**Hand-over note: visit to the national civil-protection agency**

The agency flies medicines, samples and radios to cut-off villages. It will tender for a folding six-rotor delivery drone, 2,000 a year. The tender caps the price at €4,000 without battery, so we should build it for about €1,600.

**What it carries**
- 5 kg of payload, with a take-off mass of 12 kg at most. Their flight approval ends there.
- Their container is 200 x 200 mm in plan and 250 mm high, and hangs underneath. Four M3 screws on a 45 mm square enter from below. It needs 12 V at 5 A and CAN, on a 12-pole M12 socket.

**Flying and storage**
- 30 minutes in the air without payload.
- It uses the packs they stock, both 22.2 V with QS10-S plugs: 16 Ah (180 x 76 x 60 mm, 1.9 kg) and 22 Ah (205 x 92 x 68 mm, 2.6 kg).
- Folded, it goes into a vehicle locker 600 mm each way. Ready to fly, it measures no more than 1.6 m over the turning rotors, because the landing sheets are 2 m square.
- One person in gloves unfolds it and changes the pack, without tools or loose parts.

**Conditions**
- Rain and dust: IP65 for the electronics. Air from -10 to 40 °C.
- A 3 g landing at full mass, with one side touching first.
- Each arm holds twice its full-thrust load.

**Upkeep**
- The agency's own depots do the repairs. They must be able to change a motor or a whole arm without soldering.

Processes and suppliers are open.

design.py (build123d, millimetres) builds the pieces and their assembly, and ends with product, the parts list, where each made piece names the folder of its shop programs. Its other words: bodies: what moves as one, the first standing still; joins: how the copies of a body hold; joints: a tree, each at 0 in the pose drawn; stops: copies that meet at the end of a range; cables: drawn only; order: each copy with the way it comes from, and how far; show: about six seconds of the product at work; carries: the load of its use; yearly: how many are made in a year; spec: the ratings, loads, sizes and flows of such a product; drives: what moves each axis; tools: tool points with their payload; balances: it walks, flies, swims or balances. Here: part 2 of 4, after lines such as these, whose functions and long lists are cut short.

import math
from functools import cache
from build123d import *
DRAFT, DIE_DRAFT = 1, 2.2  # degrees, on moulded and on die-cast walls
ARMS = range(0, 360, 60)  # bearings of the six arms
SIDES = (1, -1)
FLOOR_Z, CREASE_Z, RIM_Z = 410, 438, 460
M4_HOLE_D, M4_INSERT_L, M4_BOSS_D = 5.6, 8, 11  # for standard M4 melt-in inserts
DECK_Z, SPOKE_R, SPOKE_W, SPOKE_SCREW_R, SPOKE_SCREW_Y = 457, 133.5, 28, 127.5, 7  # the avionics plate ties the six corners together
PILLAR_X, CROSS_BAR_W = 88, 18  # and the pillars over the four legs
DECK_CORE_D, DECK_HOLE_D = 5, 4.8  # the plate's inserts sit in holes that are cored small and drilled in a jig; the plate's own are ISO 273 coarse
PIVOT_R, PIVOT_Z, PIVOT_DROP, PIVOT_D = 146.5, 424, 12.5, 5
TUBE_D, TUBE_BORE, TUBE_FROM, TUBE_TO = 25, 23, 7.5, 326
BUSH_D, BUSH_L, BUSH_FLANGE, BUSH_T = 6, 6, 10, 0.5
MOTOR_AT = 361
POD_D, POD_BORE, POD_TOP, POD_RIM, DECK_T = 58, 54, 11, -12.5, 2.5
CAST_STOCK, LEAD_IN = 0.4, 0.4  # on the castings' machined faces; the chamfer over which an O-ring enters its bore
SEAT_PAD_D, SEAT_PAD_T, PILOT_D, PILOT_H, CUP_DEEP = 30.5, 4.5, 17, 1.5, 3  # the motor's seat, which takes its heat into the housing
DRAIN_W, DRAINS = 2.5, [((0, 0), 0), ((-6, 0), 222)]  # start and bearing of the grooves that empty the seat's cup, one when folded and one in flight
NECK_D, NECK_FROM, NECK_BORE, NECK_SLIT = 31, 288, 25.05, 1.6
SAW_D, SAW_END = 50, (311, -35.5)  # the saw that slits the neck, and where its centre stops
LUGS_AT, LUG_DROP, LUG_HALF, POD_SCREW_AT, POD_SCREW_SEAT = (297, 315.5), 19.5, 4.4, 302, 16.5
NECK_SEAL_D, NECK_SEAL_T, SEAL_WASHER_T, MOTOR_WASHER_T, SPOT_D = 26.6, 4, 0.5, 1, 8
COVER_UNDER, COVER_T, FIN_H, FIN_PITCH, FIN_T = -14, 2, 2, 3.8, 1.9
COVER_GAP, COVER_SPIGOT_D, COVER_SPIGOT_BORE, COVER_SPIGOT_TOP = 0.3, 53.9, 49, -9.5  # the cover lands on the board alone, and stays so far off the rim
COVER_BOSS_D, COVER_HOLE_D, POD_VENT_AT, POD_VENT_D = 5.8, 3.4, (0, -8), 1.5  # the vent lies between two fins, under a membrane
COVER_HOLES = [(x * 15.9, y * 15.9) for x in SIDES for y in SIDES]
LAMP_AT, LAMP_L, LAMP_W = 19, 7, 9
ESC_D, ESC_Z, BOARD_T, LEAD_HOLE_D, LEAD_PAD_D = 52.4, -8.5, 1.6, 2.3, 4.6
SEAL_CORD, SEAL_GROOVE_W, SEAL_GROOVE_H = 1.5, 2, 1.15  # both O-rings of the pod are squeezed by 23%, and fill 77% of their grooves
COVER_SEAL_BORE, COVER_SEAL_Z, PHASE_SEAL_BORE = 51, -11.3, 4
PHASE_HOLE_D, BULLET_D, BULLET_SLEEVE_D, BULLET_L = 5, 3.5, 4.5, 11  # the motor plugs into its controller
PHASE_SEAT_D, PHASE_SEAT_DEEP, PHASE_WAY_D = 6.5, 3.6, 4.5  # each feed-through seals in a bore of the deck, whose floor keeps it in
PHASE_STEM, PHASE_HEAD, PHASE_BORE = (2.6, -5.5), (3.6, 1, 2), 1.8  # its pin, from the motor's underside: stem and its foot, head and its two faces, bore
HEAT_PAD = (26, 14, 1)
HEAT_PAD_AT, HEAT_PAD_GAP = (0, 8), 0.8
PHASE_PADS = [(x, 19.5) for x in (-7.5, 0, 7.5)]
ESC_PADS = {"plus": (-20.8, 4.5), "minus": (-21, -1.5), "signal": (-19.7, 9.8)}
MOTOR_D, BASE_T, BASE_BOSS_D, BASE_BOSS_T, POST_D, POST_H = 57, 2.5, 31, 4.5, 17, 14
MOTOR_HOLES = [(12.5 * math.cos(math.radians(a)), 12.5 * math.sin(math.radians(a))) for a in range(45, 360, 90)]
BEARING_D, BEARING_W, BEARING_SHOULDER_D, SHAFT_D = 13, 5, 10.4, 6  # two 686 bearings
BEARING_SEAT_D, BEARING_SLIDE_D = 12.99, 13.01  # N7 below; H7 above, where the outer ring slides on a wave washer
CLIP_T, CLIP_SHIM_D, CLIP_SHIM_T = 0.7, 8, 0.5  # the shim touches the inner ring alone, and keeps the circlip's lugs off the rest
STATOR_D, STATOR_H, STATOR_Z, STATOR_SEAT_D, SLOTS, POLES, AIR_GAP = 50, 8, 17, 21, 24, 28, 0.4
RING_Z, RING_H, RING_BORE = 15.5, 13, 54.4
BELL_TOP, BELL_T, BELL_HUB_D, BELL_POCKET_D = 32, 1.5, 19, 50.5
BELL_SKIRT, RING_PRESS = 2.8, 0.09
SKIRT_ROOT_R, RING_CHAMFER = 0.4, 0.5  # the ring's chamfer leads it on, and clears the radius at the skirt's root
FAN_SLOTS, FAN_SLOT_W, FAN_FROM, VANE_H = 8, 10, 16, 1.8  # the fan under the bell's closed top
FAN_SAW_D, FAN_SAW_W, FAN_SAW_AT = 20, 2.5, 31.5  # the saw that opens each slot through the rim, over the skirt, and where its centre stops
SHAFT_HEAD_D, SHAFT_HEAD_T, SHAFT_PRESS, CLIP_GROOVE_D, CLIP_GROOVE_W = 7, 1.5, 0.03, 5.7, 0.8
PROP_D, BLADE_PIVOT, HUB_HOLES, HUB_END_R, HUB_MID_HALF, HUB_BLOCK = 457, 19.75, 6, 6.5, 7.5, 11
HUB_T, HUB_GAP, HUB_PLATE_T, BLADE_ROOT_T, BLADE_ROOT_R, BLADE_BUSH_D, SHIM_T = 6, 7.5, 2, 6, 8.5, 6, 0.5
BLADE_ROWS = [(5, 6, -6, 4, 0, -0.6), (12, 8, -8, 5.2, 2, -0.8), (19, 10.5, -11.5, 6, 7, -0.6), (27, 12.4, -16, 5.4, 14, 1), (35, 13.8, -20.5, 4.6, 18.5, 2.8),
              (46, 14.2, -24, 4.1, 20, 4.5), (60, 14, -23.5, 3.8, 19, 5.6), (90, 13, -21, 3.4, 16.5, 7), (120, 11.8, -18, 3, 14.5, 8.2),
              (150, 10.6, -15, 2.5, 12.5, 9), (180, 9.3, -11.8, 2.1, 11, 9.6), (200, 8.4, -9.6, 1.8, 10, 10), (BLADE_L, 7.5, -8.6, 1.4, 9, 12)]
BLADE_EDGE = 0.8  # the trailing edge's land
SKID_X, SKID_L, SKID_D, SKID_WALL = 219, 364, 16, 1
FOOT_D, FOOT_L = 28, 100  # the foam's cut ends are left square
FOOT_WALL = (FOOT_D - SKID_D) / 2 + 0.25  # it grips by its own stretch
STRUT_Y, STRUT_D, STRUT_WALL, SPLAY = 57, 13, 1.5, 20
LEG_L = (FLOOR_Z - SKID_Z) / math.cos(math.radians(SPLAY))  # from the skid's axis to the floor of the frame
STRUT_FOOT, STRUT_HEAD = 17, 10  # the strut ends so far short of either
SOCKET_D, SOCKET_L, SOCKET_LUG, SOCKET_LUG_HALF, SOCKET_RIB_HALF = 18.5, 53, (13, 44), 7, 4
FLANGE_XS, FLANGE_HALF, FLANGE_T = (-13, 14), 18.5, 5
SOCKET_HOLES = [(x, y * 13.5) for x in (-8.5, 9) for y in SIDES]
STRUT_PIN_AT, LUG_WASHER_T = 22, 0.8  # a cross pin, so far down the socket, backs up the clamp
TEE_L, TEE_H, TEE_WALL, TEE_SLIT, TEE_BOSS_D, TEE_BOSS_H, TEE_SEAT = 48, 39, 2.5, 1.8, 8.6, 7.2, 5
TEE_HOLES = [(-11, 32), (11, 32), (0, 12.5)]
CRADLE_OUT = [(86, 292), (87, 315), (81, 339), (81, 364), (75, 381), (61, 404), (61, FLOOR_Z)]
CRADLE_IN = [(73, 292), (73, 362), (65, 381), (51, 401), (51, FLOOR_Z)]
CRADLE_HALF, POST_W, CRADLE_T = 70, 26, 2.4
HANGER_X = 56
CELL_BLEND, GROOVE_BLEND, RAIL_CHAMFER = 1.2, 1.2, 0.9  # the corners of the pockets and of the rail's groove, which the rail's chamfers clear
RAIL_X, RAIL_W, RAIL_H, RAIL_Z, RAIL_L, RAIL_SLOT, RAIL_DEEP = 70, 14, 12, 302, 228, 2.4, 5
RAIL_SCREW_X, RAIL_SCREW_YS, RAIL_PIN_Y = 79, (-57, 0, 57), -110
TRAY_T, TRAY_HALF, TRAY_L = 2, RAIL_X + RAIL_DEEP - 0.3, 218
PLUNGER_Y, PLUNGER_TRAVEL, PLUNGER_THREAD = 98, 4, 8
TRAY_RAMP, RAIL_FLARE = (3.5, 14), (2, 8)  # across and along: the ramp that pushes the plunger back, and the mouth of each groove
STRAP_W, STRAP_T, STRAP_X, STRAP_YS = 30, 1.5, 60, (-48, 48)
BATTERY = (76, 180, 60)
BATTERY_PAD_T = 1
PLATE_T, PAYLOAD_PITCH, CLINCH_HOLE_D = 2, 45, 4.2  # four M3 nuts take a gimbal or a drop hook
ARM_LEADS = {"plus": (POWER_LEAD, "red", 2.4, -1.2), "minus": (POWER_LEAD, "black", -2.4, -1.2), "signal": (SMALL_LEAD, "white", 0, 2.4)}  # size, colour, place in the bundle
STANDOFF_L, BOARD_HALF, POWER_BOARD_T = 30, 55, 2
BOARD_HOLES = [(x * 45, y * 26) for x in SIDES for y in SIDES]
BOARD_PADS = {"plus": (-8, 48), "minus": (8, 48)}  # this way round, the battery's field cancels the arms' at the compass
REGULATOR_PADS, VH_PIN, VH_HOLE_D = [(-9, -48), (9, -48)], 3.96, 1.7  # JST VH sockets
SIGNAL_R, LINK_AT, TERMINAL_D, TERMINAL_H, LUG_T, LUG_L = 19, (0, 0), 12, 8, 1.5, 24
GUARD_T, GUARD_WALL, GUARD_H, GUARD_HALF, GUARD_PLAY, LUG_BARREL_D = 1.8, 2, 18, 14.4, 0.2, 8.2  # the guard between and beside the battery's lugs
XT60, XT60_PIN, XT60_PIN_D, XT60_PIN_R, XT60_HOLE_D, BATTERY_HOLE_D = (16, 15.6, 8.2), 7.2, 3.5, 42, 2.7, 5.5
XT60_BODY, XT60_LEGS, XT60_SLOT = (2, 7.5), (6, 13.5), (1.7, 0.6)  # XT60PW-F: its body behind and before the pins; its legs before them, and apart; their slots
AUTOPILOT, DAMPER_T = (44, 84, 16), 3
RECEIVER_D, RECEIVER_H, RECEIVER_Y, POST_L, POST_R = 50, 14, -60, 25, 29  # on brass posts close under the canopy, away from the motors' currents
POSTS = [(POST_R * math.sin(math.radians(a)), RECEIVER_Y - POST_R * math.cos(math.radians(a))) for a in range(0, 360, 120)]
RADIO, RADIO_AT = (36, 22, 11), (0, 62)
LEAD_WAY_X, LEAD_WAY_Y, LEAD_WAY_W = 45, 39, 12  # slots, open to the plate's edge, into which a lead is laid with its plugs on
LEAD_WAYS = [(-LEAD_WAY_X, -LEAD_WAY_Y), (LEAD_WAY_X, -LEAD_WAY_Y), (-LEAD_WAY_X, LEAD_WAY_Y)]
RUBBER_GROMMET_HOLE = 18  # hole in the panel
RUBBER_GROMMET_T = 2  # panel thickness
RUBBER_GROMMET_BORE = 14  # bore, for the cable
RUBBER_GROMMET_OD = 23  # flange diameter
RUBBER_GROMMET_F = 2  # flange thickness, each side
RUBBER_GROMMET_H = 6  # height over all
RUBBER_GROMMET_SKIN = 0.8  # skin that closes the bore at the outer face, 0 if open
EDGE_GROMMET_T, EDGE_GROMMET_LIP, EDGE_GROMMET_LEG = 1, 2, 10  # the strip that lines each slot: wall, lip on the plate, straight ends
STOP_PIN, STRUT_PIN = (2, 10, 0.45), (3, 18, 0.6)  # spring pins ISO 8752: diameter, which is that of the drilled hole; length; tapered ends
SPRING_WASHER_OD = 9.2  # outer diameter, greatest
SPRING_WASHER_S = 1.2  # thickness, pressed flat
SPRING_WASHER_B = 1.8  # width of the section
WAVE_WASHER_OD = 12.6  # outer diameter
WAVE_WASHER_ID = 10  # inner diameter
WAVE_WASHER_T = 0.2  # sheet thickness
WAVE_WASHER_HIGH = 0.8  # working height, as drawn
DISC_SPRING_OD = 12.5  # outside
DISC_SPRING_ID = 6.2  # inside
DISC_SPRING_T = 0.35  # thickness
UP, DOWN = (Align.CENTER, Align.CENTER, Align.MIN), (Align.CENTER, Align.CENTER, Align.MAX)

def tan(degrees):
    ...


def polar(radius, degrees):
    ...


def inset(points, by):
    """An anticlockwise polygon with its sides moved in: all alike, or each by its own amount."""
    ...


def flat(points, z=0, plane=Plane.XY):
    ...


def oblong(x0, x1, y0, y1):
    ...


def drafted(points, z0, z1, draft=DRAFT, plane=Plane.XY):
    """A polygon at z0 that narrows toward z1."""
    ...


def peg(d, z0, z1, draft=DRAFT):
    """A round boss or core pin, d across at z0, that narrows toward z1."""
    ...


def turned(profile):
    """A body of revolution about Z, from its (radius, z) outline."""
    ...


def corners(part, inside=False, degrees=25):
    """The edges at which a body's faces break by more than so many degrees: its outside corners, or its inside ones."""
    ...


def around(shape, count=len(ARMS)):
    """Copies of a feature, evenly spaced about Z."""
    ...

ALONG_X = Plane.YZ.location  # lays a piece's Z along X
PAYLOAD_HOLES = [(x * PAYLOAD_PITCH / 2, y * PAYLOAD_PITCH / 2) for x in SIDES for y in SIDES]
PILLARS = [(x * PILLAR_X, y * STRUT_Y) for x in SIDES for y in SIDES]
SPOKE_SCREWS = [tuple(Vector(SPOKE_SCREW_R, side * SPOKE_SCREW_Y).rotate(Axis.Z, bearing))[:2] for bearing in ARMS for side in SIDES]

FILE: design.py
# ---------------------------------------------------------------- pod and motor
NECK_X, NECK_END = NECK_FROM - MOTOR_AT, TUBE_TO + NECK_SEAL_T - MOTOR_AT
DECK_UNDER, SEAT_UNDER = POD_TOP - DECK_T, POD_TOP - SEAT_PAD_T
CORED_BORE, COVER_THREAD, LUG_FLAT = NECK_BORE - 0.8, 8, 3.6 - LUG_DROP
ESC_TOP = ESC_Z + BOARD_T
CAST_BORE, CAST_RIM = POD_BORE - 1.5 * CAST_STOCK, POD_RIM - CAST_STOCK
COVER_SEAT, COVER_FLOOR, COVER_FLANGE, COVER_GROOVE_D = COVER_UNDER + SEAL_WASHER_T, COVER_UNDER + COVER_T, POD_RIM - COVER_GAP, POD_BORE - 2 * SEAL_GROOVE_H


def neck_core():
    """The neck's cored bore, and the way on into the pod."""
    last = CORED_BORE - 2 * (NECK_END - NECK_X) * tan(DIE_DRAFT)
    with BuildPart() as core:
        add(ALONG_X * peg(CORED_BORE, NECK_X, -22, DIE_DRAFT))
        add(ALONG_X * peg(last + 2, NECK_END, -21, 0) - drafted(oblong(-13, 13, -9, 6), NECK_END, -21, 3, Plane.YZ), mode=Mode.SUBTRACT)
        add(peg(CAST_BORE - 0.08, CAST_RIM, POD_TOP, DIE_DRAFT), mode=Mode.SUBTRACT)
    return core.part


def seal_bore(d, mouth, floor):
    """The bore for an O-ring, with its lead-in."""
    return turned([(0, mouth), (d / 2 + LEAD_IN, mouth), (d / 2, mouth + math.copysign(LEAD_IN, floor - mouth)), (d / 2, floor), (0, floor)])


def drains(half, z0, z1):
    """Prisms along the two drains: their grooves, or the ribs under them."""
    return [Pos(start) * Rot(0, 0, bearing) * drafted(oblong(0, POD_D / 2 + 2, -half, half), z0, z1, 2 * DIE_DRAFT) for start, bearing in DRAINS]


@cache
def make_pod_housing(machined=True):
    r, bore, top, boss = POD_D / 2, CAST_BORE / 2, POD_TOP + CAST_STOCK, ESC_TOP - CAST_STOCK
    with BuildPart() as neck:
        add(ALONG_X * turned([(0, NECK_X), (NECK_D / 2 - 0.6, NECK_X), (NECK_D / 2, NECK_X + 0.6), (NECK_D / 2, -20), (0, -20)]))
        add(turned([(0, -20), (r + 0.7, -20), (r + 0.2, CAST_RIM), (r - 1, CAST_RIM), (r - 1, top), (r + 0.2, top), (r + 0.7, 20), (0, 20)]), mode=Mode.SUBTRACT)
    with BuildPart() as lug:
        with BuildSketch(Plane.XZ) as side:
            Polygon((0, -7), (8.2, 7), (-8.2, 7), align=None)
            fillet(side.vertices().sort_by(Axis.Y)[0], 3.6)
        extrude(amount=10, both=True)
        add(drafted(oblong(-10, 10, -LUG_HALF - 0.5, LUG_HALF + 0.5), 8, -6, DIE_DRAFT), mode=Mode.INTERSECT)
    with BuildPart() as room:
        add(peg(2 * bore, CAST_RIM, DECK_UNDER, DIE_DRAFT), rotation=(0, 0, 45))
        add(peg(SEAT_PAD_D + 1, POD_TOP, SEAT_UNDER, 8), mode=Mode.SUBTRACT)
        fillet(room.edges().group_by(Axis.Z)[-1], 0.8)
        add(drafted(oblong(-r, r, 10, r), POD_TOP, SEAT_UNDER, 8), mode=Mode.SUBTRACT)  # the deck is thick where the feed-throughs seal in it
        add(drains(DRAIN_W / 2 + 3.5, POD_TOP, SEAT_UNDER), mode=Mode.SUBTRACT)
        with Locations(*MOTOR_HOLES):
            add(peg(SPOT_D - 0.2, POD_TOP, SEAT_UNDER - CAST_STOCK, DIE_DRAFT), mode=Mode.SUBTRACT)
        for x, y in COVER_HOLES:  # bosses for the board and the cover
            with Locations(Rot(0, 0, math.degrees(math.atan2(y, x))) * Pos(math.hypot(x, y), 0)):
                add([peg(7.2, POD_TOP, boss, DIE_DRAFT), drafted(oblong(0, 6, -3.3, 3.3), POD_TOP, boss, DIE_DRAFT)], mode=Mode.SUBTRACT)
    with BuildPart() as pod:
        add(turned([(0, CAST_RIM), (r - 0.35, CAST_RIM), (r, 0), (r - 0.3, POD_TOP - 0.4), (r - 0.9, top), (0, top)]))
        add(neck.part)
        cheek = [(-38, -NECK_D / 2 + 2), (-16, -22.6), (-16, 22.6), (-38, NECK_D / 2 - 2)]  # blends the neck into the pod
        add([drafted(cheek, 0, way * 6.5, 8) for way in SIDES])
        add([drafted(oblong(r - 1.5, r + 0.02, -4.5, 4.5), 0, way * 1.2, DIE_DRAFT) for way in SIDES])  # land for the gate
        with Locations(*[(at - MOTOR_AT, 0, -LUG_DROP) for at in LUGS_AT]):
            add(lug.part)
        with Locations((POD_SCREW_AT - MOTOR_AT, 0)):
            add(peg(7.8, NECK_D / 2 - 2, POD_SCREW_SEAT, 5))
        add([room.part, neck_core()], mode=Mode.SUBTRACT)
        add([peg(PILOT_D - 2 * CAST_STOCK, top, POD_TOP - CUP_DEEP, 2 * DIE_DRAFT), *drains(DRAIN_W / 2 + 0.3, top + 0.5, POD_TOP - CUP_DEEP)], mode=Mode.SUBTRACT)
        with Locations(*PHASE_PADS):
            add(peg(PHASE_SEAT_D - 2 * CAST_STOCK, top, POD_TOP - PHASE_SEAT_DEEP + CAST_STOCK, 2 * DIE_DRAFT), mode=Mode.SUBTRACT)
        if machined:
            add([peg(POD_D, POD_TOP, top + 0.1, 0), peg(PILOT_D, POD_TOP, POD_TOP - CUP_DEEP, 0)], mode=Mode.SUBTRACT)  # the motor's seat; its pilot, which is a cup for the shaft's end
            with Locations(*MOTOR_HOLES):  # spot-faced for the sealing rings
                add([peg(3.2, SEAT_UNDER, POD_TOP, 0), peg(SPOT_D, SEAT_UNDER, SEAT_UNDER - 1, 0)], mode=Mode.SUBTRACT)
            with Locations(*PHASE_PADS):
                add([seal_bore(PHASE_SEAT_D, POD_TOP, POD_TOP - PHASE_SEAT_DEEP), peg(PHASE_WAY_D, SEAT_UNDER, POD_TOP, 0)], mode=Mode.SUBTRACT)
            add([peg(POD_D, POD_RIM, CAST_RIM - 0.1, 0), seal_bore(POD_BORE, POD_RIM, ESC_TOP)], mode=Mode.SUBTRACT)  # the cover's bore, down to the faces of the bosses
            add(ALONG_X * turned([(0, NECK_X), (NECK_BORE / 2 + 0.7, NECK_X), (NECK_BORE / 2, NECK_X + 0.7), (NECK_BORE / 2, NECK_END), (0, NECK_END)]), mode=Mode.SUBTRACT)
            with BuildSketch(Plane.XZ):
                with Locations((SAW_END[0] - MOTOR_AT - SAW_D / 2, SAW_END[1])):
                    SlotCenterToCenter(SAW_D, SAW_D)
            extrude(amount=NECK_SLIT / 2, both=True, mode=Mode.SUBTRACT)
            with Locations(*[Pos(at - MOTOR_AT, 0, -LUG_DROP) * Rot(90, 0, 0) for at in LUGS_AT]):
                Cylinder(1.6, 4 * LUG_HALF, mode=Mode.SUBTRACT)
            with Locations(*[(NECK_X, side * (LUG_HALF + NECK_SLIT / 2), LUG_FLAT) for side in SIDES]):  # sawn flat for screws and nuts
                Box(2 * (NECK_END - NECK_X), NECK_SLIT, 10, align=DOWN, mode=Mode.SUBTRACT)
            with Locations((POD_SCREW_AT - MOTOR_AT, 0)):  # tapped M3
                Cylinder(1.5, NECK_D, align=UP, mode=Mode.SUBTRACT)
            with Locations(*COVER_HOLES):  # tapped M3
                add([peg(3, ESC_TOP, ESC_TOP + COVER_THREAD, 0), peg(2.5, ESC_TOP, ESC_TOP + COVER_THREAD + 2, 0)], mode=Mode.SUBTRACT)
    return pod.part


def cover_holes():
    """The cored holes: four for the screws, and the lamp's."""
    with BuildPart() as holes:
        with Locations(*COVER_HOLES):
            add(peg(COVER_HOLE_D - 0.3, COVER_SEAT, ESC_Z + CAST_STOCK, 3))
        with Locations((LAMP_AT, 0)):
            add(drafted(oblong(-LAMP_L / 2 - 0.2, LAMP_L / 2 + 0.2, -LAMP_W / 2 - 0.2, LAMP_W / 2 + 0.2), COVER_FLOOR, COVER_UNDER, 3))
    return holes.part


@cache
def make_pod_cover(machined=True):
    r, spigot, top, flange = POD_D / 2 - 0.25, COVER_SPIGOT_D / 2, COVER_SPIGOT_TOP, COVER_FLANGE + CAST_STOCK
    bore, pad = COVER_SPIGOT_BORE / 2, ESC_Z - HEAT_PAD_GAP  # the spigot keeps 1 under the board and 0.9 outside its lead pads
    with BuildPart() as fins:
        for k in range(-6, 4):
            add(drafted(oblong(k * FIN_PITCH - FIN_T / 2 + 1.9, k * FIN_PITCH + FIN_T / 2 + 1.9, -30, 30), COVER_UNDER, COVER_UNDER - FIN_H, 8))
        add(peg(2 * r - 5, COVER_UNDER, COVER_UNDER - FIN_H, 45), mode=Mode.INTERSECT)
    with BuildPart() as faced:  # the stock on the heat pad's boss
        add(peg(POD_D, pad, ESC_Z + 1, 0))
        with Locations(*COVER_HOLES):
            add(peg(COVER_BOSS_D, pad, ESC_Z, 0), mode=Mode.SUBTRACT)
    with BuildPart() as cover:
        add(turned([(0, COVER_UNDER), (r - 0.8, COVER_UNDER), (r - 0.02, COVER_UNDER + 0.6), (r, flange), (spigot + CAST_STOCK, flange), (spigot + CAST_STOCK - 0.12, top),
                    (bore, top), (bore - 0.2, COVER_FLOOR), (0, COVER_FLOOR)]))
        add(fins.part)
        with Locations(*COVER_HOLES):
            add(peg(COVER_BOSS_D + 0.3, COVER_FLOOR, ESC_Z + CAST_STOCK, 4))
            add(peg(7.2, COVER_UNDER - FIN_H, COVER_SEAT, 8), mode=Mode.SUBTRACT)
        with Locations(HEAT_PAD_AT):  # takes the transistors' heat
            add(drafted(inset(oblong(-HEAT_PAD[0] / 2, HEAT_PAD[0] / 2, -HEAT_PAD[1] / 2, HEAT_PAD[1] / 2), -0.5), COVER_FLOOR, pad + CAST_STOCK, 10))
        add(cover_holes(), mode=Mode.SUBTRACT)
        if machined:  # pilot, groove, bosses and holes in one set-up
            low, high = COVER_SEAL_Z - SEAL_GROOVE_W / 2, COVER_SEAL_Z + SEAL_GROOVE_W / 2
            add(turned([(r + 1, COVER_FLANGE), (r + 1, top), (spigot - 0.3, top), (spigot, top - 0.3), (spigot, high), (COVER_GROOVE_D / 2, high), (COVER_GROOVE_D / 2, low), (spigot, low),
                        (spigot, COVER_FLANGE)]), mode=Mode.SUBTRACT)
            add(faced.part, mode=Mode.SUBTRACT)
            for places, d in ((COVER_HOLES, COVER_HOLE_D), ([POD_VENT_AT], POD_VENT_D)):
                with Locations(*places):
                    add(peg(d, COVER_UNDER - FIN_H, ESC_Z, 0), mode=Mode.SUBTRACT)
    return cover.part


def make_lamp_lens():
    with BuildPart() as lens:
        add(drafted(oblong(-LAMP_L / 2 - 0.08, LAMP_L / 2 + 0.08, -LAMP_W / 2 - 0.08, LAMP_W / 2 + 0.08), 0, -COVER_T - 0.8, 3))
        fillet(lens.edges().group_by(Axis.Z)[0], 0.6)
        add(drafted(oblong(-LAMP_L / 2 - 1, LAMP_L / 2 - 0.6, -LAMP_W / 2 - 1.5, LAMP_W / 2 + 1.5), 0, 1.3, 3))  # flange
    return lens.part


def make_speed_controller():
    with BuildPart() as board:
        with BuildSketch():
            Circle(ESC_D / 2)
            with Locations(*COVER_HOLES):
                Circle(1.6, mode=Mode.SUBTRACT)
            with Locations(*PHASE_PADS, ESC_PADS["plus"], ESC_PADS["minus"]):
                Circle(LEAD_HOLE_D / 2, mode=Mode.SUBTRACT)
        extrude(amount=BOARD_T)
    return board.part


BASE_PROFILE = [(POST_D / 2 - 0.52, POST_H), (POST_D / 2 - 0.02, POST_H - 0.5), (POST_D / 2 - 0.02, STATOR_Z - POD_TOP), (STATOR_SEAT_D / 2, STATOR_Z - POD_TOP), (STATOR_SEAT_D / 2, BASE_BOSS_T),
                (BASE_BOSS_D / 2, BASE_BOSS_T), (BASE_BOSS_D / 2 + 1, BASE_T), (MOTOR_D / 2 - 0.4, BASE_T), (MOTOR_D / 2, BASE_T - 0.4), (MOTOR_D / 2, 0)]
BASE_PILOT = [(PILOT_D / 2 - 0.03, 0), (PILOT_D / 2 - 0.03, 0.3 - PILOT_H), (PILOT_D / 2 - 0.33, -PILOT_H)]
WAVE_SEAT = POST_H - BEARING_W - WAVE_WASHER_HIGH


def make_motor_base():
    seat, slide, shoulder = BEARING_SEAT_D / 2, BEARING_SLIDE_D / 2, BEARING_SHOULDER_D / 2
    with BuildPart() as base:
        add(turned(BASE_PROFILE + BASE_PILOT + [(seat + 0.3, -PILOT_H), (seat, 0.3 - PILOT_H), (seat, BEARING_W), (shoulder, BEARING_W), (shoulder, WAVE_SEAT), (slide, WAVE_SEAT),
                                                (slide, POST_H - 0.3), (slide + 0.3, POST_H)]))
        with Locations(*MOTOR_HOLES):  # tapped M3
            Cylinder(1.5, POST_H, align=UP, mode=Mode.SUBTRACT)
        with Locations(*PHASE_PADS):
            Cylinder(PHASE_HOLE_D / 2, POST_H, align=UP, mode=Mode.SUBTRACT)
    return base.part


def make_stator():
    """24 teeth of 0.2 silicon steel, each with its coil."""
    with BuildPart() as stator:
        with BuildSketch():
            Circle(STATOR_D / 2)
            Circle(STATOR_D / 2 - 1, mode=Mode.SUBTRACT)
            with Locations(Rot(0, 0, 180 / SLOTS)), PolarLocations(STATOR_D / 2, SLOTS):
                Rectangle(4, 1.6, mode=Mode.SUBTRACT)
            with PolarLocations(STATOR_D / 2 - 5.5, SLOTS):
                Rectangle(10, 2)
            Circle(BASE_BOSS_D / 2 + 0.8)
            Circle(POST_D / 2, mode=Mode.SUBTRACT)
            with PolarLocations(12.4, 6):
                Circle(2.2, mode=Mode.SUBTRACT)
        extrude(amount=STATOR_H)
    return stator.part


def make_winding():
    """The three-phase winding: a coil on each tooth, joined by a ring of end wires."""
    inner, outer = BASE_BOSS_D / 2 + 1.2, STATOR_D / 2 - 1.4
    with BuildPart() as coil:
        loft([flat(oblong(-w / 2, w / 2, -2, STATOR_H + 2), r, Plane.YZ) for r, w in ((inner, 3.9), (outer, 5.6))], ruled=True)
        chamfer(coil.edges().filter_by(lambda e: e.bounding_box().size.X > 1), 1.1)
        with Locations((outer, 0, STATOR_H / 2)):
            Box(20, 2, STATOR_H, mode=Mode.SUBTRACT)
    with BuildPart() as winding:
        add([*around(coil.part, SLOTS), turned(oblong(inner + 0.5, inner + 2, -1.7, -0.5))])
    return winding.part


def make_magnet_ring():
    """A steel ring with 28 bonded neodymium magnets."""
    inner = STATOR_D / 2 + AIR_GAP
    with BuildPart() as ring:
        with BuildSketch(Plane.XY.offset(STATOR_Z - RING_Z - 0.5)):
            with PolarLocations(inner + 1, POLES):
                Rectangle(2, 4.6)
        extrude(amount=STATOR_H + 1)
        add(turned([(RING_BORE / 2, 0), (MOTOR_D / 2, 0), (MOTOR_D / 2, RING_H), (RING_BORE / 2 + RING_CHAMFER, RING_H), (RING_BORE / 2, RING_H - RING_CHAMFER)]))
    return ring.part


BELL_Z = RING_Z + RING_H - BELL_TOP  # the ring's top, from the bell's
BELL_FOOT = POD_TOP + POST_H - BELL_TOP  # where it bears on the upper bearing's inner ring
SKIRT_R = (RING_BORE + RING_PRESS) / 2
BELL_OUTSIDE = [(MOTOR_D / 2 - 1.8, 0), (MOTOR_D / 2 - 0.3, -0.6), (MOTOR_D / 2, -0.9), (MOTOR_D / 2, BELL_Z + 0.3), (MOTOR_D / 2 - 0.3, BELL_Z)]
BELL_INSIDE = [(SKIRT_R, BELL_Z), (SKIRT_R, BELL_Z - BELL_SKIRT + 0.3), (SKIRT_R - 0.3, BELL_Z - BELL_SKIRT), (4.4, BELL_Z - BELL_SKIRT), (4, BELL_FOOT)]
FAN_TO = (BELL_POCKET_D - FAN_SLOT_W) / 2 - 0.5

def make_motor_bell():
    with BuildPart() as bell:
        add(turned([(SHAFT_D / 2, -0.3), (SHAFT_D / 2 + 0.3, 0), *BELL_OUTSIDE, *BELL_INSIDE, (SHAFT_D / 2, BELL_FOOT)]))
        fillet(bell.edges().filter_by_position(Axis.Z, BELL_Z - 0.01, BELL_Z + 0.01).filter_by(GeomType.CIRCLE).sort_by(SortBy.RADIUS)[0], SKIRT_ROOT_R)
        add(turned(oblong(BELL_HUB_D / 2, BELL_POCKET_D / 2, BELL_FOOT, -BELL_T - VANE_H)), mode=Mode.SUBTRACT)  # clears the winding
        with BuildSketch(Plane.XY.offset(-BELL_T)):  # the fan draws air in over the base, up between the coils and out through the rim
            with PolarLocations((FAN_FROM + FAN_TO) / 2, FAN_SLOTS):
                SlotCenterToCenter(FAN_TO - FAN_FROM, FAN_SLOT_W)
            with PolarLocations(FAN_SAW_AT, FAN_SLOTS):
                Circle(FAN_SAW_D / 2)
        extrude(amount=-FAN_SAW_W, mode=Mode.SUBTRACT)
        with Locations((0, HUB_HOLES), (0, -HUB_HOLES)):  # tapped M3
            Cylinder(1.5, 20, mode=Mode.SUBTRACT)
    return bell.part


CLIP_Z = POD_TOP - CLIP_SHIM_T - BELL_TOP  # the circlip's top, from the bell's
CLIP_SEAT = CLIP_Z - CLIP_T  # the wall of its groove on which lift and preload hold it
SHAFT_PROFILE = [(SHAFT_D / 2 - 0.3, CLIP_Z - 2), (SHAFT_D / 2, CLIP_Z - 1.7), (SHAFT_D / 2, BELL_FOOT + 0.5), ((SHAFT_D + SHAFT_PRESS) / 2, BELL_FOOT + 1), ((SHAFT_D + SHAFT_PRESS) / 2, 0),
                 (SHAFT_HEAD_D / 2, 0), (SHAFT_HEAD_D / 2, SHAFT_HEAD_T - 0.3), (SHAFT_HEAD_D / 2 - 0.3, SHAFT_HEAD_T)]


def make_motor_shaft():
    with BuildPart() as shaft:
        add(turned([(0, CLIP_Z - 2), *SHAFT_PROFILE, (0, SHAFT_HEAD_T)]))
        add(turned(oblong(CLIP_GROOVE_D / 2, SHAFT_D, CLIP_SEAT, CLIP_SEAT + CLIP_GROOVE_W)), mode=Mode.SUBTRACT)  # for a DIN 471 ring
    return shaft.part


# ---------------------------------------------------------------- propeller
def hub_outline():
    with BuildSketch() as outline:
        with Locations((0, BLADE_PIVOT), (0, -BLADE_PIVOT)):
            Circle(HUB_END_R)
        waist = HUB_END_R - 1.5
        Polygon((HUB_MID_HALF, 0), (waist, BLADE_PIVOT), (-waist, BLADE_PIVOT), (-HUB_MID_HALF, 0), (-waist, -BLADE_PIVOT), (waist, -BLADE_PIVOT), align=None)
        fillet(outline.vertices().filter_by_position(Axis.Y, 1 - BLADE_PIVOT, BLADE_PIVOT - 1), 5)
    return outline.sketch


def make_propeller_hub():
    with BuildPart() as hub:
        extrude(hub_outline(), HUB_T + HUB_GAP)
        with Locations(*[(0, side * (HUB_BLOCK + 10), HUB_T) for side in SIDES]):
            Box(20, 20, HUB_GAP, align=UP, mode=Mode.SUBTRACT)
        with Locations((0, BLADE_PIVOT), (0, -BLADE_PIVOT)):  # tapped M4
            Cylinder(2, HUB_T, align=UP, mode=Mode.SUBTRACT)
        with Locations(*[(0, side * HUB_HOLES, HUB_T + HUB_GAP) for side in SIDES]):
            CounterBoreHole(1.6, 3, HUB_GAP)
        Cylinder(SHAFT_HEAD_D / 2 + 0.025, SHAFT_HEAD_T + 0.5, align=UP, mode=Mode.SUBTRACT)  # centres it on the shaft
    return hub.part


def make_hub_plate():
    with BuildPart() as plate:
        extrude(hub_outline(), HUB_PLATE_T)
        with Locations((0, BLADE_PIVOT), (0, -BLADE_PIVOT)):
            Hole(2.1)
        with Locations((0, HUB_HOLES), (0, -HUB_HOLES)):
            Hole(2.5)
    return plate.part


def chord(row, u):
    """The point of a blade section's chord line at u: 0 is the leading edge, 1 the trailing edge."""
    x, lead, trail, _, pitch, rise = row
    y = lead + (trail - lead) * u
    return Vector(x, y, rise + y * tan(pitch))


def aerofoil(row):
    """A blade section. Its thickness is measured along the rotor's axis, so that it draws from the mould."""
    steps = [1 - math.cos(math.pi * k / 16) for k in range(1, 9)]
    depth = [10 * (row[3] - 0.3 * BLADE_EDGE) * (0.2969 * u**0.5 - 0.126 * u - 0.3516 * u**2 + 0.2843 * u**3 - 0.1036 * u**4) + BLADE_EDGE * u for u in steps]
    upper, lower = ([chord(row, u) + (0, 0, share * t) for u, t in zip(steps, depth)] for share in (0.68, -0.32))
    skin = Edge.make_spline([*upper[::-1], chord(row, 0), *lower], parameters=list(range(17)))
    return Face(Wire([skin, Edge.make_line(lower[-1], upper[-1])]))


def blade_eye():
    return peg(BLADE_BUSH_D + 0.2, -BLADE_ROOT_T / 2, BLADE_ROOT_T / 2, 0)


@cache
def make_blade_ccw():
    with BuildPart() as blade:
        loft([aerofoil(row) for row in BLADE_ROWS])
        with BuildSketch():
            Circle(BLADE_ROOT_R)
            Polygon((0, -BLADE_ROOT_R), (10, 0.9 - BLADE_ROOT_R), (22, -2.6), (22, 1.6), (10, BLADE_ROOT_R - 0.9), (0, BLADE_ROOT_R), align=None)
        extrude(amount=BLADE_ROOT_T / 2, both=True)
        add(blade_eye(), mode=Mode.SUBTRACT)
    return blade.part


def make_blade_cw():
    with BuildPart() as blade:
        add(make_blade_ccw())
        mirror(about=Plane.XZ, mode=Mode.REPLACE)
    return blade.part


# ---------------------------------------------------------------- landing gear
SPLAYED = Rot(0, -SPLAY, 0)  # Z up the strut


def socket_core():
    """The leg socket's bore and its clamp's slit, in the socket's frame."""
    r = STRUT_D / 2 + 0.05
    with BuildPart() as core:
        add(turned([(0, -SOCKET_L), (r + 0.75, -SOCKET_L), (r + 0.15, 0.6 - SOCKET_L), (r - 0.03, 20 - SOCKET_L), (r - 0.03, -STRUT_HEAD), (r - 1.2, -STRUT_HEAD), (r - 1.4, 6), (0, 6)]))
        add(drafted(oblong(0, 22, -0.95, 0.95), -SOCKET_L, 21 - SOCKET_L, 0.55))
    with BuildPart() as placed:
        add(SPLAYED * core.part)
        split(bisect_by=Plane.XY, keep=Keep.BOTTOM)
    return placed.part


def both_ways(points, half, draft=DRAFT):
    """A polygon on the plane XZ, drawn to either side with draft."""
    with BuildPart() as prism:
        add([drafted(points, 0, way * half, draft, Plane.XZ) for way in SIDES])
    return prism.part


@cache
def make_leg_socket(drilled=True):
    out, down = SOCKET_LUG
    with BuildPart() as barrel:
        add(both_ways([(0, 13 - down), (out + 2.5, 13 - down), (out - 1, 8), (0, 8)], SOCKET_RIB_HALF))  # broad rib, hollowed from either side
        hollow = [(0, 15 - down), (out + 0.5, 15 - down), (out - 1.3, -9), (0, -9)]
        add([drafted(hollow, way * (SOCKET_RIB_HALF + 1), way * 1.5, plane=Plane.XZ) for way in SIDES], mode=Mode.SUBTRACT)
        add(turned([(0, -SOCKET_L), (SOCKET_D / 2 - 0.5, -SOCKET_L), (SOCKET_D / 2, 0.5 - SOCKET_L), (SOCKET_D / 2 + 0.4, 8), (0, 8)]))
        add(both_ways(oblong(0, out - 0.5, -down, 14 - down), 2.2))  # web
        add(both_ways(oblong(0, out, -down - 4.5, -down + 4.5), SOCKET_LUG_HALF))  # clamp lug
        with Locations(Pos(out, 0, -down) * Rot(90, 0, 0)):
            add([peg(9, 0, way * SOCKET_LUG_HALF) for way in SIDES])
            Cylinder(2, 2 * SOCKET_LUG_HALF, mode=Mode.SUBTRACT)  # takes an M3 insert from either side
    with BuildPart() as socket:
        add(SPLAYED * barrel.part)
        add(both_ways([(-12.5, -2), (6, -33), (6, -2)], 1.6))  # gusset
        add(both_ways(oblong(*FLANGE_XS, -FLANGE_T - 0.13, 1), FLANGE_HALF, 0.55))
        split(bisect_by=Plane.XY, keep=Keep.BOTTOM)
        add(socket_core(), mode=Mode.SUBTRACT)
        if drilled:
            with Locations(*SOCKET_HOLES):
                Cylinder(1.7, FLANGE_T + 0.2, align=DOWN, mode=Mode.SUBTRACT)
            with Locations(SPLAYED * Pos(0, 0, -STRUT_PIN_AT) * Rot(90, 0, 0)):
                Cylinder(STRUT_PIN[0] / 2, 2 * SOCKET_D, mode=Mode.SUBTRACT)
    return socket.part


def make_tube(d, wall, length):
    with BuildPart() as tube:
        with BuildSketch():
            Circle(d / 2)
            Circle(d / 2 - wall, mode=Mode.SUBTRACT)
        extrude(amount=length)
    return tube.part


STRUT_L, STRUT_PIN_Z = LEG_L - STRUT_FOOT - STRUT_HEAD, LEG_L - STRUT_FOOT - STRUT_PIN_AT


def make_strut():
    with BuildPart() as strut:
        add(make_tube(STRUT_D, STRUT_WALL, STRUT_L))
        with Locations(Pos(0, 0, STRUT_PIN_Z) * Rot(90, 0, 0)):
            Cylinder(STRUT_PIN[0] / 2, 2 * STRUT_D, mode=Mode.SUBTRACT)
    return strut.part


def make_skid():
    return make_tube(SKID_D, SKID_WALL, SKID_L)


def make_foot():
    return make_tube(FOOT_D, FOOT_WALL, FOOT_L)


def tee_bore():
    """The tee's bore for the skid."""
    r, end = SKID_D / 2 + 0.03, TEE_L / 2
    return ALONG_X * turned([(0, -end), (r + 0.5, -end), (r + 0.04, 0.5 - end), (r, 0), (r + 0.04, end - 0.5), (r + 0.5, end), (0, end)])


def tee_core():
    """The tee's bore for the strut, and the slit that runs from there down to the skid."""
    r = STRUT_D / 2 + 0.05
    with BuildPart() as core:
        add(Rot(-90, 0, 0) * turned([(0, STRUT_FOOT), (r - 0.04, STRUT_FOOT), (r, TEE_H - 0.6), (r + 0.6, TEE_H), (0, TEE_H)]))
        add(drafted(oblong(-TEE_L / 2 - 3, TEE_L / 2 + 3, -TEE_SLIT / 2, TEE_SLIT / 2), -TEE_H, -4, 0.55, Plane.XZ))
    return core.part


@cache
def make_skid_tee():
    """The skid lies along X and the strut along Y. Three screws draw the slit shut on both."""
    skid, strut = SKID_D / 2 + TEE_WALL, STRUT_D / 2 + TEE_WALL
    web = [(-19, 4), (19, 4), (19, skid - 0.5), (11.5, 15), (strut - 0.5, 26), (0.5 - strut, 26), (-11.5, 15), (-19, skid - 0.5)]
    with BuildPart() as tee:
        add(ALONG_X * turned([(0, -TEE_L / 2), (skid - 1, -TEE_L / 2), (skid, 3 - TEE_L / 2), (skid, TEE_L / 2 - 3), (skid - 1, TEE_L / 2), (0, TEE_L / 2)]))
        add(Rot(-90, 0, 0) * peg(2 * strut, 0, TEE_H, 0))
        for way in SIDES:
            add(drafted(web, 0, way * 3.4, 10))
            for x, y in TEE_HOLES:
                with Locations((x, y)):
                    add(peg(TEE_BOSS_D, 0, way * (TEE_BOSS_H if x else strut + 0.4)))
        with Locations(*TEE_HOLES):
            add([peg(6.2, way * 12, way * TEE_SEAT) for way in SIDES], mode=Mode.SUBTRACT)
            add([peg(3.4, 0, TEE_SEAT, 0), peg(4, 0, -TEE_SEAT, 0)], mode=Mode.SUBTRACT)  # for the screw, and for its M3 insert
        add([tee_bore(), tee_core()], mode=Mode.SUBTRACT)
    return tee.part


# ---------------------------------------------------------------- battery cradle
CRADLE_FOOT = CRADLE_OUT[0][1]


def cradle_slab(outer, inner):
    """The room between two (x, z) lines."""
    with BuildPart() as slab:
        extrude(flat(outer + inner[::-1], plane=Plane.XZ), 90, both=True)
    return slab.part


def stretched(line, shift=0):
    """A line of the cradle's side, run on past both ends and shifted along x."""
    return [(x + shift, z) for x, z in [(line[0][0], line[0][1] - 30), *line[1:-1], (line[-1][0], line[-1][1] + 30)]]


def cradle_cells():
    """The pockets between the ribs on the cradle's inner face, with their corners rounded."""
    inner, outer, rib = CRADLE_HALF - POST_W + CRADLE_T, CRADLE_HALF - CRADLE_T, 0.9
    levels = [RAIL_Z + RAIL_H / 2 + CRADLE_T, 325, 340, 355, 370, 385, FLOOR_Z - 11]
    rows = [(low + rib, high - rib) for low, high in zip(levels[1:], levels[2:])]
    cells = [oblong(inner, STRUT_Y - rib, *row) for row in rows] + [oblong(STRUT_Y + rib, outer, *row) for row in rows[1:]]
    low, high = levels[0], levels[1] - rib  # the lowest ones follow the post's spreading foot
    cells += [[(inner - 7, low), (STRUT_Y - rib, low), (STRUT_Y - rib, high), (inner - 3, high)], [(STRUT_Y + rib, low), (outer + 3.6, low), (outer + 2.6, high), (STRUT_Y + rib, high)],
              [(STRUT_Y + rib, rows[0][0]), (outer + 2.4, rows[0][0]), (outer, rows[0][1]), (STRUT_Y + rib, rows[0][1])]]
    cells += [oblong(a, b, levels[-1] + rib, FLOOR_Z - CRADLE_T) for a, b in ((inner, STRUT_Y - 5), (STRUT_Y + 5, outer))]
    with BuildPart() as depth:
        add(cradle_slab(stretched(CRADLE_OUT, -CRADLE_T), [(0, CRADLE_FOOT), (0, FLOOR_Z)]))
        fillet(depth.edges().filter_by(Axis.Y).filter_by_position(Axis.Z, RAIL_Z, FLOOR_Z - 1), 4)
    with BuildPart() as pockets:
        for cell in cells:
            with BuildPart() as hollow:
                add(drafted(inset(cell, -0.15), 45, 90, 0.55, Plane.YZ))
                add(depth.part, mode=Mode.INTERSECT)
                fillet(corners(hollow.part).filter_by(lambda e: e.center().X > 46), CELL_BLEND)
        mirror(about=Plane.XZ)
    return pockets.part


def rail_groove():
    """The rail's groove, with notches below it for the rail's screws."""
    with BuildPart() as groove:
        add(drafted(oblong(-100, 100, RAIL_Z - RAIL_H / 2 - 0.1, RAIL_Z + RAIL_H / 2 + 0.2), RAIL_X, RAIL_X + RAIL_W, 0.55, Plane.YZ))
        fillet(groove.edges().filter_by(Axis.Y).group_by(Axis.X)[-1], GROOVE_BLEND)
        for y in RAIL_SCREW_YS:
            with BuildPart() as notch:
                add(drafted(oblong(y - 1.8, y + 1.8, CRADLE_FOOT - 5, RAIL_Z), RAIL_X, RAIL_SCREW_X + 1.8, 0.55, Plane.YZ))
                fillet(notch.edges().filter_by(Axis.Z).group_by(Axis.X)[-1], GROOVE_BLEND)
    return groove.part


def hanger_holes():
    with BuildPart() as holes:
        with Locations((HANGER_X, STRUT_Y), (HANGER_X, -STRUT_Y)):  # for M4 inserts
            add(peg(M4_HOLE_D, FLOOR_Z, FLOOR_Z - M4_INSERT_L - 0.7, 0))
    return holes.part


@cache
def make_cradle_side():
    post = CRADLE_HALF - POST_W
    half = [(CRADLE_HALF + 4, CRADLE_FOOT - 0.1), (CRADLE_HALF + 4, 318), (CRADLE_HALF, 339), (CRADLE_HALF, FLOOR_Z + 2), (post, FLOOR_Z + 2), (post, 334), (post - 9, RAIL_Z + 1)]
    with BuildPart() as side:
        add(drafted(half + [(-y, z) for y, z in half[::-1]], 90, 50, 0.55, Plane.YZ))
        add(cradle_slab(stretched(CRADLE_OUT), stretched(CRADLE_IN)), mode=Mode.INTERSECT)
        split(bisect_by=Plane.XY.offset(FLOOR_Z), keep=Keep.BOTTOM)
        add([rail_groove(), cradle_cells(), hanger_holes()], mode=Mode.SUBTRACT)
    return side.part


RAIL_UPPER = [(RAIL_W, RAIL_H / 2 - RAIL_CHAMFER), (RAIL_W - RAIL_CHAMFER, RAIL_H / 2), (0, RAIL_H / 2), (0, RAIL_SLOT / 2), (RAIL_DEEP, RAIL_SLOT / 2)]
RAIL_SECTION = RAIL_UPPER + [(x, -z) for x, z in RAIL_UPPER[::-1]]
RAIL_MOUTH = [(RAIL_L / 2 - RAIL_FLARE[1], -RAIL_SLOT / 2), (RAIL_L / 2, -RAIL_SLOT / 2 - RAIL_FLARE[0]), (RAIL_L / 2, RAIL_SLOT / 2 + RAIL_FLARE[0]), (RAIL_L / 2 - RAIL_FLARE[1], RAIL_SLOT / 2)]


def make_rail():
    with BuildPart() as rail:
        extrude(flat(RAIL_SECTION, plane=Plane.XZ), RAIL_L / 2, both=True)
        extrude(flat(RAIL_MOUTH, plane=Plane.YZ), RAIL_DEEP, dir=(1, 0, 0), mode=Mode.SUBTRACT)
        with Locations(*[(RAIL_SCREW_X - RAIL_X, y) for y in RAIL_SCREW_YS]):  # tapped M3
            Cylinder(1.5, RAIL_H, mode=Mode.SUBTRACT)
        with Locations((RAIL_DEEP / 2, RAIL_PIN_Y)):  # for the tray's stop pin
            Cylinder(STOP_PIN[0] / 2, RAIL_H, mode=Mode.SUBTRACT)
        with Locations(Pos(0, PLUNGER_Y) * ALONG_X):  # tapped M8 x 1 for the plunger
            Cylinder(4, 3 * RAIL_W, mode=Mode.SUBTRACT)
    return rail.part


def make_battery_tray():
    with BuildPart() as tray:
        with BuildSketch() as outline:  # it is the same end for end, and latches either way round
            half = [(TRAY_HALF - TRAY_RAMP[0], -TRAY_L / 2), (TRAY_HALF, TRAY_RAMP[1] - TRAY_L / 2), (TRAY_HALF, TRAY_L / 2)]
            Polygon(*half, *[(-x, -y) for x, y in half], align=None)
            fillet(outline.vertices(), 1.5)
            with Locations(*[(side * TRAY_HALF, side * PLUNGER_Y) for side in SIDES]):  # the plunger's notches
                RectangleRounded(8, 4.6, 0.5, mode=Mode.SUBTRACT)
            with Locations(*[(0, side * y) for side in SIDES for y in (93.5, 103)]):
                SlotOverall(22, 3.4, mode=Mode.SUBTRACT)
            with Locations(*[(a * x, b * y) for a in SIDES for b in SIDES for x, y in ((53.5, 103), (38.5, 94))]):
                Circle(2, mode=Mode.SUBTRACT)
            with Locations(*[(side * STRAP_X, y) for side in SIDES for y in (*STRAP_YS, 0)]):
                SlotOverall(STRAP_W + 5, 4, rotation=90, mode=Mode.SUBTRACT)
            with GridLocations(32, 54, 2, 3):  # lightening windows
                RectangleRounded(24, 42, 5, mode=Mode.SUBTRACT)
        extrude(amount=TRAY_T)
    return tray.part


def make_payload_plate():
    with BuildPart() as plate:
        with BuildSketch():
            RectangleRounded(2 * CRADLE_OUT[0][0] - 2, 2 * CRADLE_HALF, 4)
            with Locations(*[(side * RAIL_SCREW_X, y) for side in SIDES for y in RAIL_SCREW_YS]):
                Circle(1.7, mode=Mode.SUBTRACT)
            with Locations(*PAYLOAD_HOLES):  # for self-clinching nuts
                Circle(CLINCH_HOLE_D / 2, mode=Mode.SUBTRACT)
            Circle(16, mode=Mode.SUBTRACT)
            with GridLocations(100, 58, 2, 2):
                RectangleRounded(34, 46, 6, mode=Mode.SUBTRACT)
            with GridLocations(1, 92, 1, 2):
                RectangleRounded(46, 24, 6, mode=Mode.SUBTRACT)
        extrude(amount=PLATE_T)
    return plate.part


# ---------------------------------------------------------------- electrics
BOARD_OUTLINE = [polar(BOARD_HALF / math.cos(math.pi / 6), bearing + 30) for bearing in ARMS]


def make_power_board():
    with BuildPart() as board:
        extrude(flat(BOARD_OUTLINE), POWER_BOARD_T)
        with Locations(*BOARD_HOLES):
            Hole(1.6)
        with Locations(*BOARD_PADS.values()):
            Hole(BATTERY_HOLE_D / 2)
        with Locations(*REGULATOR_PADS), GridLocations(VH_PIN, 1, 2, 1):
            Hole(VH_HOLE_D / 2)
        with PolarLocations(XT60_PIN_R, len(ARMS)), GridLocations(1, XT60_PIN, 1, 2):
            Hole(XT60_HOLE_D / 2)
        with BuildSketch():
            with PolarLocations(XT60_PIN_R + XT60_LEGS[0], len(ARMS)), GridLocations(1, XT60_LEGS[1], 1, 2):
                SlotOverall(*XT60_SLOT)
        extrude(amount=POWER_BOARD_T, mode=Mode.SUBTRACT)
    return board.part


GUARD_TOP, GUARD_END = TERMINAL_H - GUARD_PLAY, LUG_L + 2


def guard_holes():
    with BuildPart() as holes:
        with Locations(*[(x, 0) for x, _ in BOARD_PADS.values()]):
            add(peg(TERMINAL_D + GUARD_PLAY + 0.1, GUARD_TOP - GUARD_T, GUARD_TOP))
    return holes.part


def make_terminal_guard():
    """It drops over both terminals and lies trapped under the lugs. Its middle wall parts plus from minus, and the outer ones keep a lug from turning away."""
    x, under, end = BOARD_PADS["minus"][0], GUARD_TOP - GUARD_T, TERMINAL_D / 2 + 2.2
    with BuildPart() as guard:
        with BuildSketch(Plane.XY.offset(under)):
            SlotCenterToCenter(2 * x, 2 * end)
            Rectangle(2 * GUARD_HALF, GUARD_END, align=(Align.CENTER, Align.MIN))
        extrude(amount=GUARD_T)
        add([drafted(oblong(-GUARD_WALL / 2, GUARD_WALL / 2, -end, GUARD_END), GUARD_TOP, GUARD_H), drafted(oblong(-GUARD_WALL / 2, GUARD_WALL / 2, -end, LUG_L / 2), under, 0)])
        cheek = oblong(x + LUG_BARREL_D / 2 + GUARD_PLAY, GUARD_HALF, LUG_L / 2, GUARD_END)
        add([drafted(cheek, GUARD_TOP, TERMINAL_H + LUG_BARREL_D - 1), drafted([(-u, v) for u, v in cheek[::-1]], GUARD_TOP, TERMINAL_H + LUG_BARREL_D - 1)])
        add(guard_holes(), mode=Mode.SUBTRACT)
    return guard.part


def make_avionics_plate():
    """A star, screwed to all six corners and over the four legs. With the floor it makes the body a box, which takes the arms' and the legs' moments."""
    with BuildPart() as plate:
        with BuildSketch() as outline:
            Rectangle(2 * BOARD_HALF, 2 * STRUT_Y)
            with PolarLocations(0, len(ARMS) // 2, angular_range=180):
                Rectangle(2 * SPOKE_R, SPOKE_W)
            with GridLocations(1, 2 * STRUT_Y, 1, 2):
                Rectangle(2 * PILLAR_X + 12, CROSS_BAR_W)
            Rectangle(12, 6 - POSTS[0][1], align=(Align.CENTER, Align.MAX))  # for the receiver's front post
            with Locations(RADIO_AT):
                Rectangle(RADIO[0] - 6, RADIO[1] + 2)
            fillet(outline.vertices(), 2.5)
            with Locations(*[(math.copysign(BOARD_HALF, x), y) for x, y in LEAD_WAYS]):
                SlotCenterToCenter(2 * (BOARD_HALF - LEAD_WAY_X), LEAD_WAY_W, mode=Mode.SUBTRACT)
            with Locations(*SPOKE_SCREWS, *PILLARS):
                Circle(DECK_HOLE_D / 2, mode=Mode.SUBTRACT)
            with Locations(*BOARD_HOLES, *POSTS):
                Circle(1.7, mode=Mode.SUBTRACT)
            with GridLocations(1, 44, 1, 2):
                RectangleRounded(16, 24, 6, mode=Mode.SUBTRACT)
        extrude(amount=PLATE_T)
    return plate.part


def make_receiver_plate():
    with BuildPart() as plate:  # it is also the antenna's ground plane
        with BuildSketch():
            with Locations((0, RECEIVER_Y)):
                Circle(POST_R + 4.5)
            with Locations(*POSTS):
                Circle(1.7, mode=Mode.SUBTRACT)
        extrude(amount=PLATE_T)
    return plate.part


def make_pad(length, width, thickness):
    with BuildPart() as pad:
        with BuildSketch():
            RectangleRounded(length, width, 2)
        extrude(amount=thickness)
    return pad.part


def make_battery_pad():
    return make_pad(*BATTERY[:2], BATTERY_PAD_T)


def make_damping_pad():
    return make_pad(AUTOPILOT[0] - 4, AUTOPILOT[1] - 8, DAMPER_T)


# ---------------------------------------------------------------- bought parts
def make_screw(d, length, head_d, head_h, key, domed=False):
    with BuildPart() as screw:
        with BuildSketch(Plane.XZ):
            with BuildLine():
                Polyline((0, head_h), (0, -length), (d * 0.38, -length), (d / 2, d * 0.12 - length), (d / 2, 0), (head_d / 2, 0), (head_d / 2, head_h * (0.15 if domed else 0.9)))
                if domed:
                    ThreePointArc((head_d / 2, head_h * 0.15), (head_d * 0.38, head_h * 0.68), (key * 0.65, head_h))
                    Line((key * 0.65, head_h), (0, head_h))
                else:
                    Polyline((head_d / 2, head_h * 0.9), (head_d * 0.45, head_h), (0, head_h))
            make_face()
        revolve(axis=Axis.Z)
        with BuildSketch(Plane.XY.offset(head_h)):
            RegularPolygon(key / 2, 6, major_radius=False)
        extrude(amount=-head_h * 0.55, mode=Mode.SUBTRACT)
    return screw.part


def make_button_screw(d, length):  # ISO 7380
    return make_screw(d, length, 1.9 * d, 0.55 * d, {3: 2, 4: 2.5, 5: 3}[d], domed=True)


def make_cap_screw(d, length):  # ISO 4762
    return make_screw(d, length, {3: 5.5, 4: 7}[d], d, {3: 2.5, 4: 3}[d])


def make_tapping_screw(length):
    with BuildPart() as screw:
        add(turned([(0, -length), (0.3, -length), (1.45, 2.3 - length), (1.45, 0), (2.75, 0), (2.75, 1.4), (1.8, 2.4), (0, 2.4)]))
        with Locations(Pos(0, 0, 2.4), Pos(0, 0, 2.4) * Rot(0, 0, 90)):
            Box(3, 0.7, 1.4, align=DOWN, mode=Mode.SUBTRACT)
    return screw.part


def make_lock_nut(d, flats, hexagon, height):  # ISO 10511
    with BuildPart() as nut:
        with BuildSketch():
            RegularPolygon(flats / 2, 6, major_radius=False, rotation=30)
        extrude(amount=hexagon)
        add(peg(flats - 0.4, hexagon, height, 15))
        Hole(d / 2)
    return nut.part


def make_ring(bore, outside, z0, z1):
    """A washer, bush, insert or bearing ring."""
    return turned(oblong(bore / 2, outside / 2, z0, z1))


def make_spring_pin(d, length, taper):
    wall, slot = 0.2 * d, 0.12 * d
    with BuildPart() as pin:
        Cylinder(d / 2, length)
        chamfer(pin.edges().filter_by(GeomType.CIRCLE), taper, 0.5 * wall)
        Cylinder(d / 2 - wall, length, mode=Mode.SUBTRACT)
        with Locations((0, -d / 2)):
            Box(slot, d, length, mode=Mode.SUBTRACT)
    return pin.part


def make_spring_washer():
    with BuildPart() as washer:
        Cylinder(SPRING_WASHER_OD / 2, SPRING_WASHER_S, align=UP)
        Cylinder(SPRING_WASHER_OD / 2 - SPRING_WASHER_B, 3 * SPRING_WASHER_S, mode=Mode.SUBTRACT)
        with Locations(Location((SPRING_WASHER_OD / 2, 0, SPRING_WASHER_S / 2), (30, 0, 0))):  # the slanting split
            Box(SPRING_WASHER_OD / 2, 0.12 * SPRING_WASHER_B + 0.1, 4 * SPRING_WASHER_S, mode=Mode.SUBTRACT)
    return washer.part


def wave_washer_edge(radius):
    turns = [math.radians(10 * i) for i in range(36)]
    wave = (WAVE_WASHER_HIGH - WAVE_WASHER_T) / 2
    return Edge.make_spline([(radius * math.cos(a), radius * math.sin(a), wave + wave * math.cos(3 * a)) for a in turns], periodic=True)


def make_wave_washer():
    """It lifts the upper bearing with 15 N, or with 5.5 if both bearings are at their narrowest, and so takes up the rotor's end float."""
    with BuildPart() as washer:
        sheet = Face.make_surface_from_curves(wave_washer_edge(WAVE_WASHER_ID / 2), wave_washer_edge(WAVE_WASHER_OD / 2))  # the waved underside
        extrude(sheet, amount=WAVE_WASHER_T, dir=(0, 0, 1))
    return washer.part


def make_disc_spring_disc():
    high = HUB_GAP - BLADE_ROOT_T - 2 * SHIM_T  # as fitted; it presses with 145 N
    with BuildPart() as disc:
        with BuildSketch(Plane.XZ):
            Polygon((DISC_SPRING_ID / 2, 0), (DISC_SPRING_OD / 2, high - DISC_SPRING_T), (DISC_SPRING_OD / 2, high), (DISC_SPRING_ID / 2, DISC_SPRING_T), align=None)
        revolve(axis=Axis.Z)
    return disc.part


def make_o_ring(bore, cord):
    with BuildPart() as ring:
        Torus((bore + cord) / 2, cord / 2)
    return ring.part


def make_pivot_bush():
    bore = PIVOT_D / 2 + 0.02  # E10, when pressed in
    return turned([(bore, BUSH_T), (BUSH_FLANGE / 2, BUSH_T), (BUSH_FLANGE / 2, 0), (BUSH_D / 2, 0), (BUSH_D / 2, BUSH_T - BUSH_L + 0.5), (BUSH_D / 2 - 0.2, BUSH_T - BUSH_L), (bore, BUSH_T - BUSH_L)])


def make_circlip():  # DIN 471, 6 x 0.7
    inner = CLIP_GROOVE_D / 2
    with BuildPart() as ring:
        with BuildSketch():
            with Locations((0, 0.26)):
                Circle(inner + 1.04)
            with Locations((-1.95, -1.7), (1.95, -1.7)):
                Rectangle(2.4, inner + 2.7, align=(Align.CENTER, Align.MAX))
            Circle(inner + 2.7, mode=Mode.INTERSECT)
            Circle(inner, mode=Mode.SUBTRACT)
            Rectangle(1.5, 10, align=(Align.CENTER, Align.MAX), mode=Mode.SUBTRACT)
            with Locations((-1.95, -3.9), (1.95, -3.9)):
                Circle(0.6, mode=Mode.SUBTRACT)
        extrude(amount=CLIP_T)
    return ring.part


def make_rubber_grommet_grommet():
    with BuildPart() as grommet:
        with Locations((0, 0, RUBBER_GROMMET_F / 2), (0, 0, -RUBBER_GROMMET_T - RUBBER_GROMMET_F / 2)):
            Cylinder(RUBBER_GROMMET_OD / 2, RUBBER_GROMMET_F)
        fillet(grommet.edges(), 0.4 * RUBBER_GROMMET_F)
        with Locations((0, 0, -RUBBER_GROMMET_T / 2)):
            Cylinder(RUBBER_GROMMET_HOLE / 2, RUBBER_GROMMET_T)  # the groove that the panel sits in
        with Locations((0, 0, RUBBER_GROMMET_F - RUBBER_GROMMET_SKIN)):
            Cylinder(RUBBER_GROMMET_BORE / 2, RUBBER_GROMMET_H - RUBBER_GROMMET_SKIN, align=(Align.CENTER, Align.CENTER, Align.MAX), mode=Mode.SUBTRACT)
        rims = grommet.edges().filter_by(GeomType.CIRCLE).filter_by(lambda e: abs(e.radius - RUBBER_GROMMET_BORE / 2) < 0.01).sort_by(Axis.Z)
        fillet(rims[:1] if RUBBER_GROMMET_SKIN else rims, 0.2 * RUBBER_GROMMET_F)
        for d, _, across, rise in ARM_LEADS.values():  # the skin is pierced, and stretched by each lead
            with Locations((-rise, across)):
                Cylinder(d / 2, RUBBER_GROMMET_H, mode=Mode.SUBTRACT)
    return grommet.part


def make_lead_grommet():
    """A strip of U section, bent round the end of a slot that opens toward X."""
    edge, wall = LEAD_WAY_W / 2, EDGE_GROMMET_T
    inner, lip = edge - wall, edge + EDGE_GROMMET_LIP
    section = flat([(inner, wall), (inner, -PLATE_T - wall), (lip, -PLATE_T - wall), (lip, -PLATE_T), (edge, -PLATE_T), (edge, 0), (lip, 0), (lip, wall)], plane=Plane.YZ)
    with BuildPart() as grommet:
        revolve(section, Axis.Z, 180)
        for turn in (0, 180):
            extrude(section.rotate(Axis.Z, turn), EDGE_GROMMET_LEG, dir=(1, 0, 0))
    return grommet.part

def make_neck_seal():
    """Drawn free. The neck's bore squeezes it by an eighth round the leads, and the tube keeps it in."""
    with BuildPart() as seal:
        Cylinder(NECK_SEAL_D / 2, NECK_SEAL_T, align=DOWN)
        for d, _, across, rise in ARM_LEADS.values():
            with Locations((across, rise)):
                Hole(d / 2)
    return seal.part


PHASE_SEAL_Z = -PHASE_SEAT_DEEP / 2


def make_phase_bush():
    """Moulded round its pin, and pressed into the motor's base from below. Its body carries the O-ring, and lies trapped between the base and the floor of the deck's bore."""
    (stem, foot), (head, under, top) = PHASE_STEM, PHASE_HEAD
    seat, body, root, way = PHASE_HOLE_D / 2 + 0.03, PHASE_SEAT_D / 2 - 0.1, PHASE_SEAT_D / 2 - SEAL_GROOVE_H, PHASE_WAY_D / 2 - 0.1
    high, low, floor = PHASE_SEAL_Z + SEAL_GROOVE_W / 2, PHASE_SEAL_Z - SEAL_GROOVE_W / 2, 0.1 - PHASE_SEAT_DEEP
    return turned([(PHASE_BORE / 2, top), (PHASE_BORE / 2 + 0.6, top + 1), (seat - 0.4, top + 1), (seat, top), (seat, 0), (body, 0), (body, high), (root, high), (root, low), (body, low), (body, floor),
                   (way, floor), (way, foot), (stem / 2, foot), (stem / 2, under), (head / 2, under), (head / 2, top)])


PHASE_TIP = ESC_TOP + BULLET_L - 7.2
